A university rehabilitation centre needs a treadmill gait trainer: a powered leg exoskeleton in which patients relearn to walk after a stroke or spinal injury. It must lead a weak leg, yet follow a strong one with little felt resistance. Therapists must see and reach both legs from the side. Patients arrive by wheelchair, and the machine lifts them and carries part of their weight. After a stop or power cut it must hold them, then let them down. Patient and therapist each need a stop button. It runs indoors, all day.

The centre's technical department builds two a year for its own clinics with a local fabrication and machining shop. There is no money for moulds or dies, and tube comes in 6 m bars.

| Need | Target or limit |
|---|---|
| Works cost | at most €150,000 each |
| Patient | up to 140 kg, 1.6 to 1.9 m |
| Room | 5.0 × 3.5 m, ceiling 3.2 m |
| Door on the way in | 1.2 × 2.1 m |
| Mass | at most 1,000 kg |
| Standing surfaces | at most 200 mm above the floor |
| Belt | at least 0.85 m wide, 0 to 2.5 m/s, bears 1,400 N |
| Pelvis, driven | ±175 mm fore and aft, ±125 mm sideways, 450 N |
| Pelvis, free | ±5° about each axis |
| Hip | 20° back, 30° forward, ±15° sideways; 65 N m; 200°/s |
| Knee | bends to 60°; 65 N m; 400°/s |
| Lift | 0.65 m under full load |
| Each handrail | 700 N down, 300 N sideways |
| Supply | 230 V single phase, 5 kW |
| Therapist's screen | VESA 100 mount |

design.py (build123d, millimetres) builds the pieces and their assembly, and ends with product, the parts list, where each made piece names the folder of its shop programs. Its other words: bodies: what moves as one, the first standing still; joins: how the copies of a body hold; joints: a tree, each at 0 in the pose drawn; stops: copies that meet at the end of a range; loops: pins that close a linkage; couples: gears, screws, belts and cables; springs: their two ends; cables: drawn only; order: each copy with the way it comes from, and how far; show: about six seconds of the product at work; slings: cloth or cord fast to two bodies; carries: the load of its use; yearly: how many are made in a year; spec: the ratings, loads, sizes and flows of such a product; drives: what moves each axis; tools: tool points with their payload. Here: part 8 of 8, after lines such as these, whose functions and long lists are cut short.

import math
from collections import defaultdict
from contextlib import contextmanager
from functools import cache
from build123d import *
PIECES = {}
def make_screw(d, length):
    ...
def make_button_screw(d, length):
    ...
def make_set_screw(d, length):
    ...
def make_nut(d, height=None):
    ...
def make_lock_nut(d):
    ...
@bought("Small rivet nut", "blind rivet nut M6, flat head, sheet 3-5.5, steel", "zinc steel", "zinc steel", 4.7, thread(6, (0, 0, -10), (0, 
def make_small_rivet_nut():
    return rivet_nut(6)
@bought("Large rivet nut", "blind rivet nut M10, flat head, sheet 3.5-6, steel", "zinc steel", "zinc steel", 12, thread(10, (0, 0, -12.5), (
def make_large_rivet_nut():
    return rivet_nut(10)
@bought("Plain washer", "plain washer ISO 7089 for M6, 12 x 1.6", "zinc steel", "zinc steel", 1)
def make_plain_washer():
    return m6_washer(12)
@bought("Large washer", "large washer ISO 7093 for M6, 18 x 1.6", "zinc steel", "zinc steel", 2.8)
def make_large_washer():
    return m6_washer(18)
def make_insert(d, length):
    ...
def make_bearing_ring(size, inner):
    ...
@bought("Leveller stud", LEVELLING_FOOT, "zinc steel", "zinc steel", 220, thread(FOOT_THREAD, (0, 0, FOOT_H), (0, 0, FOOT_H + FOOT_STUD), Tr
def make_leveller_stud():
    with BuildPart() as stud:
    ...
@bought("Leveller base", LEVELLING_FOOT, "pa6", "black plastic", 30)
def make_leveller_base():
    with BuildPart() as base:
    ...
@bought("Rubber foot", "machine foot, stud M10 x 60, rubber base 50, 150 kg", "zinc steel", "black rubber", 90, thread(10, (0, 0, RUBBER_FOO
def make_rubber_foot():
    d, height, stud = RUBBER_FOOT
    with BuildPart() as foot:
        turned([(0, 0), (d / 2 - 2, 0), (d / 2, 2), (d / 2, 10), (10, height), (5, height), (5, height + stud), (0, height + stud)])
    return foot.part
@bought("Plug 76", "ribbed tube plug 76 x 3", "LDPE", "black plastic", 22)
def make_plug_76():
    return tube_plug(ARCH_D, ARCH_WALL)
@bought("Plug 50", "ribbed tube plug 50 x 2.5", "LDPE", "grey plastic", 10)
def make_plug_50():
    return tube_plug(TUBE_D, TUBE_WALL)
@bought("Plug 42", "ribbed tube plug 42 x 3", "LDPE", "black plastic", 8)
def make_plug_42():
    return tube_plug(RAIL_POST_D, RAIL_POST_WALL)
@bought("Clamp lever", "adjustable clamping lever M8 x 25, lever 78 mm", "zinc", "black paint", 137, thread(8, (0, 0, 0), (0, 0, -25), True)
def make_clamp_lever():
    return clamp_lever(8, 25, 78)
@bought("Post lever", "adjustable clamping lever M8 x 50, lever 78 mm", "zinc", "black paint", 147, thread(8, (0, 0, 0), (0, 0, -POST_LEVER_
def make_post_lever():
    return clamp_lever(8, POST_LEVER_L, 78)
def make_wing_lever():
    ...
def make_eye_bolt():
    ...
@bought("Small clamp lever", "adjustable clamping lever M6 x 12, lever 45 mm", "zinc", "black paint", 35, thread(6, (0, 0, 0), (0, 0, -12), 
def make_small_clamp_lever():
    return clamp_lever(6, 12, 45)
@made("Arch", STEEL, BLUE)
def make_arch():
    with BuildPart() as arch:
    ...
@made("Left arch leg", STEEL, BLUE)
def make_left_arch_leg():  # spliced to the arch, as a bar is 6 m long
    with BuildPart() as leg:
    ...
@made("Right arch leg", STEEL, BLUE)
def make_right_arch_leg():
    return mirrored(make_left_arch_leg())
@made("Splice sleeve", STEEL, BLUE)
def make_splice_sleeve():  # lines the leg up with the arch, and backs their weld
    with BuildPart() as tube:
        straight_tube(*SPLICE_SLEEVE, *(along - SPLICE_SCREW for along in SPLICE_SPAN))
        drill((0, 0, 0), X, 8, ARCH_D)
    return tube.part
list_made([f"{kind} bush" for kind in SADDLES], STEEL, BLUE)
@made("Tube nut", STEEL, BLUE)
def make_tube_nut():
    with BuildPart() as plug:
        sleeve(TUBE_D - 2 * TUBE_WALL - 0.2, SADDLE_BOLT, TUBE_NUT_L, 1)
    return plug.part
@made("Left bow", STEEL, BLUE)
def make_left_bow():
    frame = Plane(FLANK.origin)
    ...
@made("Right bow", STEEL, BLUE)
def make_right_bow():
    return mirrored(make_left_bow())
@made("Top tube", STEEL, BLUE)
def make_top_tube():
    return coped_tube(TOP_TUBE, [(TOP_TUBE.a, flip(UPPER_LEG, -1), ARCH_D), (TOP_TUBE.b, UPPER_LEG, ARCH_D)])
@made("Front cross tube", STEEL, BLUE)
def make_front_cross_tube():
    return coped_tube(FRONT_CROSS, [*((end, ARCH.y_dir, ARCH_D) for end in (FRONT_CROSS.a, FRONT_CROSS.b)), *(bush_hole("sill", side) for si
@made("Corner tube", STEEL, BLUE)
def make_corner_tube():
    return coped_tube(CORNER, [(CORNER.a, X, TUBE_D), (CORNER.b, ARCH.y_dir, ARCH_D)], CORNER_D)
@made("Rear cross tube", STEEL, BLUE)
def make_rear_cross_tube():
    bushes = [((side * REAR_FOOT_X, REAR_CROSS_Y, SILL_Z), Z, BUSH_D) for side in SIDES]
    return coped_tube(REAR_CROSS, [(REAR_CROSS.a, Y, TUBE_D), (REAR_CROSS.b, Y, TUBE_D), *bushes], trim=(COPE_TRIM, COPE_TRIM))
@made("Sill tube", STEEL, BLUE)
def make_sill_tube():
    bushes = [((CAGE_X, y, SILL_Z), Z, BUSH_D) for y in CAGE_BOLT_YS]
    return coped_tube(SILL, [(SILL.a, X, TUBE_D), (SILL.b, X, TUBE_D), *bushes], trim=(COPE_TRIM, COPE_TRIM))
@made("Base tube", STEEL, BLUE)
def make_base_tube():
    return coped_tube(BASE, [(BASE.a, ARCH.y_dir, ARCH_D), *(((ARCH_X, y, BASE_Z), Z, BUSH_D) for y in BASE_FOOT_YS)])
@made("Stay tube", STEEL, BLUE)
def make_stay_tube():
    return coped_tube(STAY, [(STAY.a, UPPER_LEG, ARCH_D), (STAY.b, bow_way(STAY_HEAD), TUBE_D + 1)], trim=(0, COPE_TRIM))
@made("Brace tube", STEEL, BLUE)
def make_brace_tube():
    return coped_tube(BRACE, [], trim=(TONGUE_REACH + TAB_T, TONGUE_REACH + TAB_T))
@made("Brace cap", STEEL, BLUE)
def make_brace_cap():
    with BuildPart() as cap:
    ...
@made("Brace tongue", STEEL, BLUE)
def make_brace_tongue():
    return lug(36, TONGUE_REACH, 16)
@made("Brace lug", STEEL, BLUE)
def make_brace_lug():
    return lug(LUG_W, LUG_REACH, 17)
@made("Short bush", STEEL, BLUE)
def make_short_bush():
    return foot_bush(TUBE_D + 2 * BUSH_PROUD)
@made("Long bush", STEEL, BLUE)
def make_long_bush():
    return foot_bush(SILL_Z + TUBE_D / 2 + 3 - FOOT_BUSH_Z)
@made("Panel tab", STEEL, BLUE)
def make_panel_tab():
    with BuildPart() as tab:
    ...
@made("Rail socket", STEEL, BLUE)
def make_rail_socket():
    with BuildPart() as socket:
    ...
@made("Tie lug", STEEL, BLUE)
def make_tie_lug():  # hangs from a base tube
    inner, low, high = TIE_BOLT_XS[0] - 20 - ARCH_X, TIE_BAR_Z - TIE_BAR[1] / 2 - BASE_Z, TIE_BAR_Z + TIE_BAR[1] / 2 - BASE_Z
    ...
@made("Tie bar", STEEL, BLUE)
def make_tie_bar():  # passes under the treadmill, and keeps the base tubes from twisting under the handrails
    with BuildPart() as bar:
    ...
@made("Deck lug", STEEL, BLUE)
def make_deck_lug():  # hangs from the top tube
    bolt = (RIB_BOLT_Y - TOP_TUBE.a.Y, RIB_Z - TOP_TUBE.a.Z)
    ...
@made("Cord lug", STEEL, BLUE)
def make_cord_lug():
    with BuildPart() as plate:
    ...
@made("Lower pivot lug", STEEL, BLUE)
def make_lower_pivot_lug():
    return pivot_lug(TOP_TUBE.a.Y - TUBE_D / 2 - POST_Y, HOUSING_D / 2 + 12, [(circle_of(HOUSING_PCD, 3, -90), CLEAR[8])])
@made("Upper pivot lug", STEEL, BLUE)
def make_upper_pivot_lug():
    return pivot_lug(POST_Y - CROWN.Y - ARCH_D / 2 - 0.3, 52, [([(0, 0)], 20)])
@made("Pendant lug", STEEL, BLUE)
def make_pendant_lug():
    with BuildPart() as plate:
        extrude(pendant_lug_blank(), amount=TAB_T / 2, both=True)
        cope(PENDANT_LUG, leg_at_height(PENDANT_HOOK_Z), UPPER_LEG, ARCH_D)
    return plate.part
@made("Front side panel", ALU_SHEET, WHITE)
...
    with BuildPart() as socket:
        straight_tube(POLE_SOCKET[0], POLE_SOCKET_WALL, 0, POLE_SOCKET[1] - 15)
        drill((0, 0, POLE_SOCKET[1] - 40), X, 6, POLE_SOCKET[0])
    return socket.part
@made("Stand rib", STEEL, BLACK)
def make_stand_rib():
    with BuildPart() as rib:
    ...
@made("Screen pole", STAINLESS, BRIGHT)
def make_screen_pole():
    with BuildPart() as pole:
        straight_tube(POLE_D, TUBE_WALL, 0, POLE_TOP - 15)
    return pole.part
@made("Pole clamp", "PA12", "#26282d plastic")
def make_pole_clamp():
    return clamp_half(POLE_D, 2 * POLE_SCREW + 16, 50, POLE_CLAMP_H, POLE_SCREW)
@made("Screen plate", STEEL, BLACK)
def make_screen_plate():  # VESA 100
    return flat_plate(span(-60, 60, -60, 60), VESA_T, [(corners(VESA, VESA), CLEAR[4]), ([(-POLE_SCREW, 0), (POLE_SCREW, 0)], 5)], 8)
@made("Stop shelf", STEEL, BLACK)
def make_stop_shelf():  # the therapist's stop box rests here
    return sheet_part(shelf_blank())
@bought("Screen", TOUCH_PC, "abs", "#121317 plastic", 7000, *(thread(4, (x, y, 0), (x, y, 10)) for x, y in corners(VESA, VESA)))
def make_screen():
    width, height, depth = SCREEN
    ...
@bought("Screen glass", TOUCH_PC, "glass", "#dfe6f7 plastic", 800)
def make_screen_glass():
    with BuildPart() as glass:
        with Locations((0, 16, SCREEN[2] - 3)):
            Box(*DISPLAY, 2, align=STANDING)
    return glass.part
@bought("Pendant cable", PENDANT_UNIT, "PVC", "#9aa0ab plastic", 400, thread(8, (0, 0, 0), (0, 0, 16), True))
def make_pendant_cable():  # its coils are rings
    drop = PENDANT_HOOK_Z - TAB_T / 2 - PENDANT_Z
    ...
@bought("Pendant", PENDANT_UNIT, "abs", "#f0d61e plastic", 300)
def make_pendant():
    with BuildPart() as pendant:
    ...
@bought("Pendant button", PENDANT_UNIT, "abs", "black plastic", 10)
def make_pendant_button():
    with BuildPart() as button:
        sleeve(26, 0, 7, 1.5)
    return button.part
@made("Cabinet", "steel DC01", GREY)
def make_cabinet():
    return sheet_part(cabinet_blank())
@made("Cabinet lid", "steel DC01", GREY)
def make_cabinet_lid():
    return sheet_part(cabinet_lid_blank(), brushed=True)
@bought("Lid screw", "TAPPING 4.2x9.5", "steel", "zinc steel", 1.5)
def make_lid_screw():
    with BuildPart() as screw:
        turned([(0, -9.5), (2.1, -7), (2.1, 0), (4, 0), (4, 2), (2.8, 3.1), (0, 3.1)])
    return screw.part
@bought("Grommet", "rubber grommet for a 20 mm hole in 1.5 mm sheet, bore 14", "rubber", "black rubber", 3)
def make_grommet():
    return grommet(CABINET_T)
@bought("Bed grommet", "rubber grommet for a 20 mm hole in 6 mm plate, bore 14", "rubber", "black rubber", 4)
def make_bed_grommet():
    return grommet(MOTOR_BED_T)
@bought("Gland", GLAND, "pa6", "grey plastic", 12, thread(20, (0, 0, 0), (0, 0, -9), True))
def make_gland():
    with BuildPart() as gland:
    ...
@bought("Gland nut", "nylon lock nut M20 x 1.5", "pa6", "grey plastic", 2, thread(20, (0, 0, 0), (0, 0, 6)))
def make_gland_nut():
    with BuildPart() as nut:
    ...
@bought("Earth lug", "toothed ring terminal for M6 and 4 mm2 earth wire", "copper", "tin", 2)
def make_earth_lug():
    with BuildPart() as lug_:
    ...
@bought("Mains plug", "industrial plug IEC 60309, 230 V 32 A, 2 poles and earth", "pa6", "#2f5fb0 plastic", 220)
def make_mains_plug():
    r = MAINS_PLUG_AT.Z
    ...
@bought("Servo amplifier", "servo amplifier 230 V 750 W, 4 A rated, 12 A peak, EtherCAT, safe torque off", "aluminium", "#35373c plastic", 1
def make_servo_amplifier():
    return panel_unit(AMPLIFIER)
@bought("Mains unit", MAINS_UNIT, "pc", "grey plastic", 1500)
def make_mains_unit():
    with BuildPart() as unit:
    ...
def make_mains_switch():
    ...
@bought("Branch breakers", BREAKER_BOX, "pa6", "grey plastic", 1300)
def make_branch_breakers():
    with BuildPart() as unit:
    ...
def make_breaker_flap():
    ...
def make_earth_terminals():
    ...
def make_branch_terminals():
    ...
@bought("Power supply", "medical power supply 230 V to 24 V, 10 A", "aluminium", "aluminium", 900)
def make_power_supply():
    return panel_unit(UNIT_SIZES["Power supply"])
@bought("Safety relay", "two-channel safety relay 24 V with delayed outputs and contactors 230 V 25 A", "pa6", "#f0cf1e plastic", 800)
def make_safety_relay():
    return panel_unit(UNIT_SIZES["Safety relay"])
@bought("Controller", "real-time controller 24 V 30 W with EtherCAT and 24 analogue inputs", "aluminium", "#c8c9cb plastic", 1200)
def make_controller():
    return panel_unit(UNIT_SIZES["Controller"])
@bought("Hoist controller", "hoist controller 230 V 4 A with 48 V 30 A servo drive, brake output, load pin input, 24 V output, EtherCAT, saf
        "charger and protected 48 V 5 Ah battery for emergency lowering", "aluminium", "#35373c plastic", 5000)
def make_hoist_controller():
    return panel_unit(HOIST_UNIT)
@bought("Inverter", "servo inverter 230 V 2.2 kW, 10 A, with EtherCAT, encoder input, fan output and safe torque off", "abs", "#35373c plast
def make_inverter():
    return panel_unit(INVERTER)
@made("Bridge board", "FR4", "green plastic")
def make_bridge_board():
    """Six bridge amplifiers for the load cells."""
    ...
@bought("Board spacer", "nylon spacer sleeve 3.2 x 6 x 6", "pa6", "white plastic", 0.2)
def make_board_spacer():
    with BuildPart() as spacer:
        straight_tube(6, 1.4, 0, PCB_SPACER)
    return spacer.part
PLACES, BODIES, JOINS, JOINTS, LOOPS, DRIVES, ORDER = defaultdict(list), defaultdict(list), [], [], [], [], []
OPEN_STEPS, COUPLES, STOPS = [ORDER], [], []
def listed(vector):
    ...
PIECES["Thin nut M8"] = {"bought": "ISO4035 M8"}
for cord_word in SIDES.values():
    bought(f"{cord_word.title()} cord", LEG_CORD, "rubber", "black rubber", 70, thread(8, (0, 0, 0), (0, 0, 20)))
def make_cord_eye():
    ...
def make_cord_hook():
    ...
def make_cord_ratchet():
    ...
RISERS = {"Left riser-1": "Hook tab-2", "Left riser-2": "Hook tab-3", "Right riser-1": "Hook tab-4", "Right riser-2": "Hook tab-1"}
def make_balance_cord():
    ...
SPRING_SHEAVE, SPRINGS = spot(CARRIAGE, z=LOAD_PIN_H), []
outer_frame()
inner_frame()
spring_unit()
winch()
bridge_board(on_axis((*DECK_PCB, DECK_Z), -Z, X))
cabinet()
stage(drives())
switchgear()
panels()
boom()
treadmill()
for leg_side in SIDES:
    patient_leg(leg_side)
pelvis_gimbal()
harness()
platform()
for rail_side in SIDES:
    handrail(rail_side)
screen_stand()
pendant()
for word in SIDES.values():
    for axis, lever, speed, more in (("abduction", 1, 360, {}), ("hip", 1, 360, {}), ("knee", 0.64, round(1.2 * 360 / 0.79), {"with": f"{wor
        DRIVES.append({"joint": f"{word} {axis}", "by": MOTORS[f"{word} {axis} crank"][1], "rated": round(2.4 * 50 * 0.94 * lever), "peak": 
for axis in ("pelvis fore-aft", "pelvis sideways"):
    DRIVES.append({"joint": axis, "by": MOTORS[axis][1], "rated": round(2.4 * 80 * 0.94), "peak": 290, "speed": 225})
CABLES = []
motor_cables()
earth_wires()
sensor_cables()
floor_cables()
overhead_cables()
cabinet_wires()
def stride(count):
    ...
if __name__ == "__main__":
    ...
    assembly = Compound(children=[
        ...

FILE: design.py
        *[at * make_nut(10) for at in PLACES["Nut M10"]],  # Nut M10
        *[at * make_screw(5, 35) for at in PLACES["Screw M5x35"]],  # Screw M5x35
        *[at * make_nut(5) for at in PLACES["Nut M5"]],  # Nut M5
        *[at * make_screw(10, 80) for at in PLACES["Screw M10x80"]],  # Screw M10x80
        *[at * make_button_screw(6, 55) for at in PLACES["Button screw M6x55"]],  # Button screw M6x55
        *[at * make_lock_nut(8) for at in PLACES["Lock nut M8"]],  # Lock nut M8
        *[at * make_button_screw(4, 8) for at in PLACES["Button screw M4x8"]],  # Button screw M4x8
        *[at * make_screw(10, 40) for at in PLACES["Screw M10x40"]],  # Screw M10x40
        *[at * make_screw(8, 70) for at in PLACES["Screw M8x70"]],  # Screw M8x70
        *[at * make_screw(8, 80) for at in PLACES["Screw M8x80"]],  # Screw M8x80
        *[at * make_screw(8, 60) for at in PLACES["Screw M8x60"]],  # Screw M8x60
        *[at * make_button_screw(5, 8) for at in PLACES["Button screw M5x8"]],  # Button screw M5x8
        *[at * make_button_screw(8, 25) for at in PLACES["Button screw M8x25"]],  # Button screw M8x25
        *[at * make_bearing_ring("3200", False) for at in PLACES["Bearing 3200 outer ring"]],  # Bearing 3200 outer ring
        *[at * make_bearing_ring("3200", True) for at in PLACES["Bearing 3200 inner ring"]],  # Bearing 3200 inner ring
        *[at * make_button_screw(10, 30) for at in PLACES["Button screw M10x30"]],  # Button screw M10x30
        *[at * make_insert(4, 5) for at in PLACES["Insert M4x5"]],  # Insert M4x5
        *[at * make_button_screw(4, 6) for at in PLACES["Button screw M4x6"]],  # Button screw M4x6
        *[at * make_bearing_ring("3201", False) for at in PLACES["Bearing 3201 outer ring"]],  # Bearing 3201 outer ring
        *[at * make_bearing_ring("3201", True) for at in PLACES["Bearing 3201 inner ring"]],  # Bearing 3201 inner ring
        *[at * make_screw(10, 65) for at in PLACES["Screw M10x65"]],  # Screw M10x65
        *[at * make_button_screw(6, 25) for at in PLACES["Button screw M6x25"]],  # Button screw M6x25
        *[at * make_button_screw(6, 12) for at in PLACES["Button screw M6x12"]],  # Button screw M6x12
        *[at * make_screw(10, 35) for at in PLACES["Screw M10x35"]],  # Screw M10x35
        *[at * make_screw(5, 65) for at in PLACES["Screw M5x65"]],  # Screw M5x65
        *[at * make_button_screw(4, 25) for at in PLACES["Button screw M4x25"]],  # Button screw M4x25
        *[at * make_set_screw(6, 8) for at in PLACES["Set screw M6x8"]],  # Set screw M6x8
        *[at * make_screw(4, 14) for at in PLACES["Screw M4x14"]],  # Screw M4x14
        *[at * make_screw(5, 80) for at in PLACES["Screw M5x80"]],  # Screw M5x80
        *[at * make_screw(5, 16) for at in PLACES["Screw M5x16"]],  # Screw M5x16
        *[at * make_switch_plate() for at in PLACES["Switch plate"]],  # Switch plate
        *[at * make_earth_terminals() for at in PLACES["Earth terminals"]],  # Earth terminals
        *[at * make_branch_terminals() for at in PLACES["Branch terminals"]],  # Branch terminals
        *[at * make_hip_stop() for at in PLACES["Hip stop"]],  # Hip stop
        *[at * make_pelvis_rest() for at in PLACES["Pelvis rest"]],  # Pelvis rest
        *[at * make_mains_switch() for at in PLACES["Mains switch"]],  # Mains switch
        *[at * make_breaker_flap() for at in PLACES["Breaker flap"]],  # Breaker flap
        *[at * make_large_rod_insert() for at in PLACES["Large rod insert"]],  # Large rod insert
        *[at * make_rod_tie() for at in PLACES["Rod tie"]],  # Rod tie
        *[at * make_gimbal_link() for at in PLACES["Gimbal link"]],  # Gimbal link
        *[at * make_gimbal_arm() for at in PLACES["Gimbal arm"]],  # Gimbal arm
        *[at * make_ankle_cover() for at in PLACES["Ankle cover"]],  # Ankle cover
        *[at * make_cord_eye() for at in PLACES["Cord eye"]],  # Cord eye
        *[at * make_cord_hook() for at in PLACES["Cord hook"]],  # Cord hook
        *[at * make_cord_ratchet() for at in PLACES["Cord ratchet"]],  # Cord ratchet
        *[at * make_screw(8, 140) for at in PLACES["Screw M8x140"]],  # Screw M8x140
        *[at * make_bracket_wing() for at in PLACES["Bracket wing"]],  # Bracket wing
        *[at * make_wing_lever() for at in PLACES["Wing lever"]],  # Wing lever
        *[at * make_lock_pin() for at in PLACES["Lock pin"]],  # Lock pin
        *[at * make_eye_bolt() for at in PLACES["Eye bolt"]],  # Eye bolt
        *[at * make_balance_cord() for at in PLACES["Balance cord"]],  # Balance cord
        *[at * make_screw(6, 12) for at in PLACES["Screw M6x12"]],  # Screw M6x12
        *[at * make_strap_adjuster() for at in PLACES["Strap adjuster"]],  # Strap adjuster
        *[at * make_arch_tie() for at in PLACES["Arch tie"]],  # Arch tie
        *[at * make_bow_tie() for at in PLACES["Bow tie"]],  # Bow tie
        *[at * make_sleeve("Ball spacer") for at in PLACES["Ball spacer"]],  # Ball spacer
        *[at * make_sleeve("Knee ball spacer") for at in PLACES["Knee ball spacer"]],  # Knee ball spacer
    ])

product = {
    "name": "Gait trainer",
    "yearly": 2,

    "pieces": PIECES,
    "bodies": dict(BODIES),
    "joins": JOINS,  # every screw and plain nut on a moving link, the boom or the treadmill is set with medium threadlocker
    "joints": JOINTS,
    "stops": STOPS,
    "loops": LOOPS,
    "couples": COUPLES,
    "slings": [[copy, "harness", "spreader"] for copy in RISERS],
    "springs": SPRINGS,
    "drives": DRIVES,
    "tools": [{"on": "Harness belt-1", "at": listed(WAIST.origin), "payload_kg": 140}],
    # Supply: 230 V 25 A enters the mains unit by the plug and the 12 mm cord, 3 x 4 mm2. Its isolator and trip, and the breakers beside it, are worked from outside, without a tool.
    # Two cables, 5 x 2.5 mm2 for the drives and the belt and 7 x 1.5 mm2 for the rest, take the branches and the earth to the cabinet's terminals. Each branch has a breaker that suits its cable:
    # - 16 A through the safety relay's contactors to the eight amplifiers (4 A rated and 12 A peak to each motor, 1 A each from the mains in walking), 2.5 mm2;
    # - 13 A through the contactors to the inverter (12 A by itself, set to take at most 7 A), 1.5 mm2;
    # - 6 A to the hoist controller (4 A), 1.5 mm2. It makes the winch's 48 V (18 A rated, 24 A peak, 4 mm2) and 24 V for the brake, the pendant and the boom sensor;
    # - 4 A to the screen (1 A), 0.75 mm2;
    # - 2 A to the power supply, whose 24 V 10 A feed the safety relay, the controller and the bridge boards.
    # Each gearmotor has one hybrid cable from its amplifier, for its phases, earth and both encoders. The belt motor has one cable from the inverter for its phases and one for its encoder and fan.
    # The controller has the amplifiers, the inverter and the hoist controller on its fieldbus, and sets the belt's speed and the unloading from the screen.
    # The green cables to the inverter and the hoist controller carry the fieldbus, and the safety relay's two channels for safe torque off.
    # The winch has one hybrid cable from the hoist controller, for its phases, encoder, limit switches and spring-applied brake; load pin, pendant and boom sensor go there too.
    # The 20 load cells go to the four bridge boards (four of whose 24 channels are spare), and these by one cable each to the controller.
    # Cabinet, lid, both frames and the treadmill each have an earth wire and a screw of their own; the frame's bolted saddles are left bare.
    # The three stop buttons, two channels each, go to the safety relay, as does the controller's watchdog. On a stop all drives brake under control, and after 0.5 s
    # the relay takes their torque off and opens the contactors. The winch's brake then holds the patient, whom the pendant lowers on the hoist's battery, with or without mains.
    "cables": CABLES,
    "order": ORDER,
    "show": [stride(count) for count in range(17)],
    "carries": [{"on": ["Running deck-1"], "newtons": 1400}],
    "spec": {"grams": 800000, "volts": 230, "watts": 5000, "mates": [["Screen plate-1", "VESA 100"]],
             "loads": [{"on": "Handrail-1", "newtons": 700, "way": [0, 0, -1]}, {"on": "Handrail-2", "newtons": 300, "way": [-1, 0, 0]}]},
}
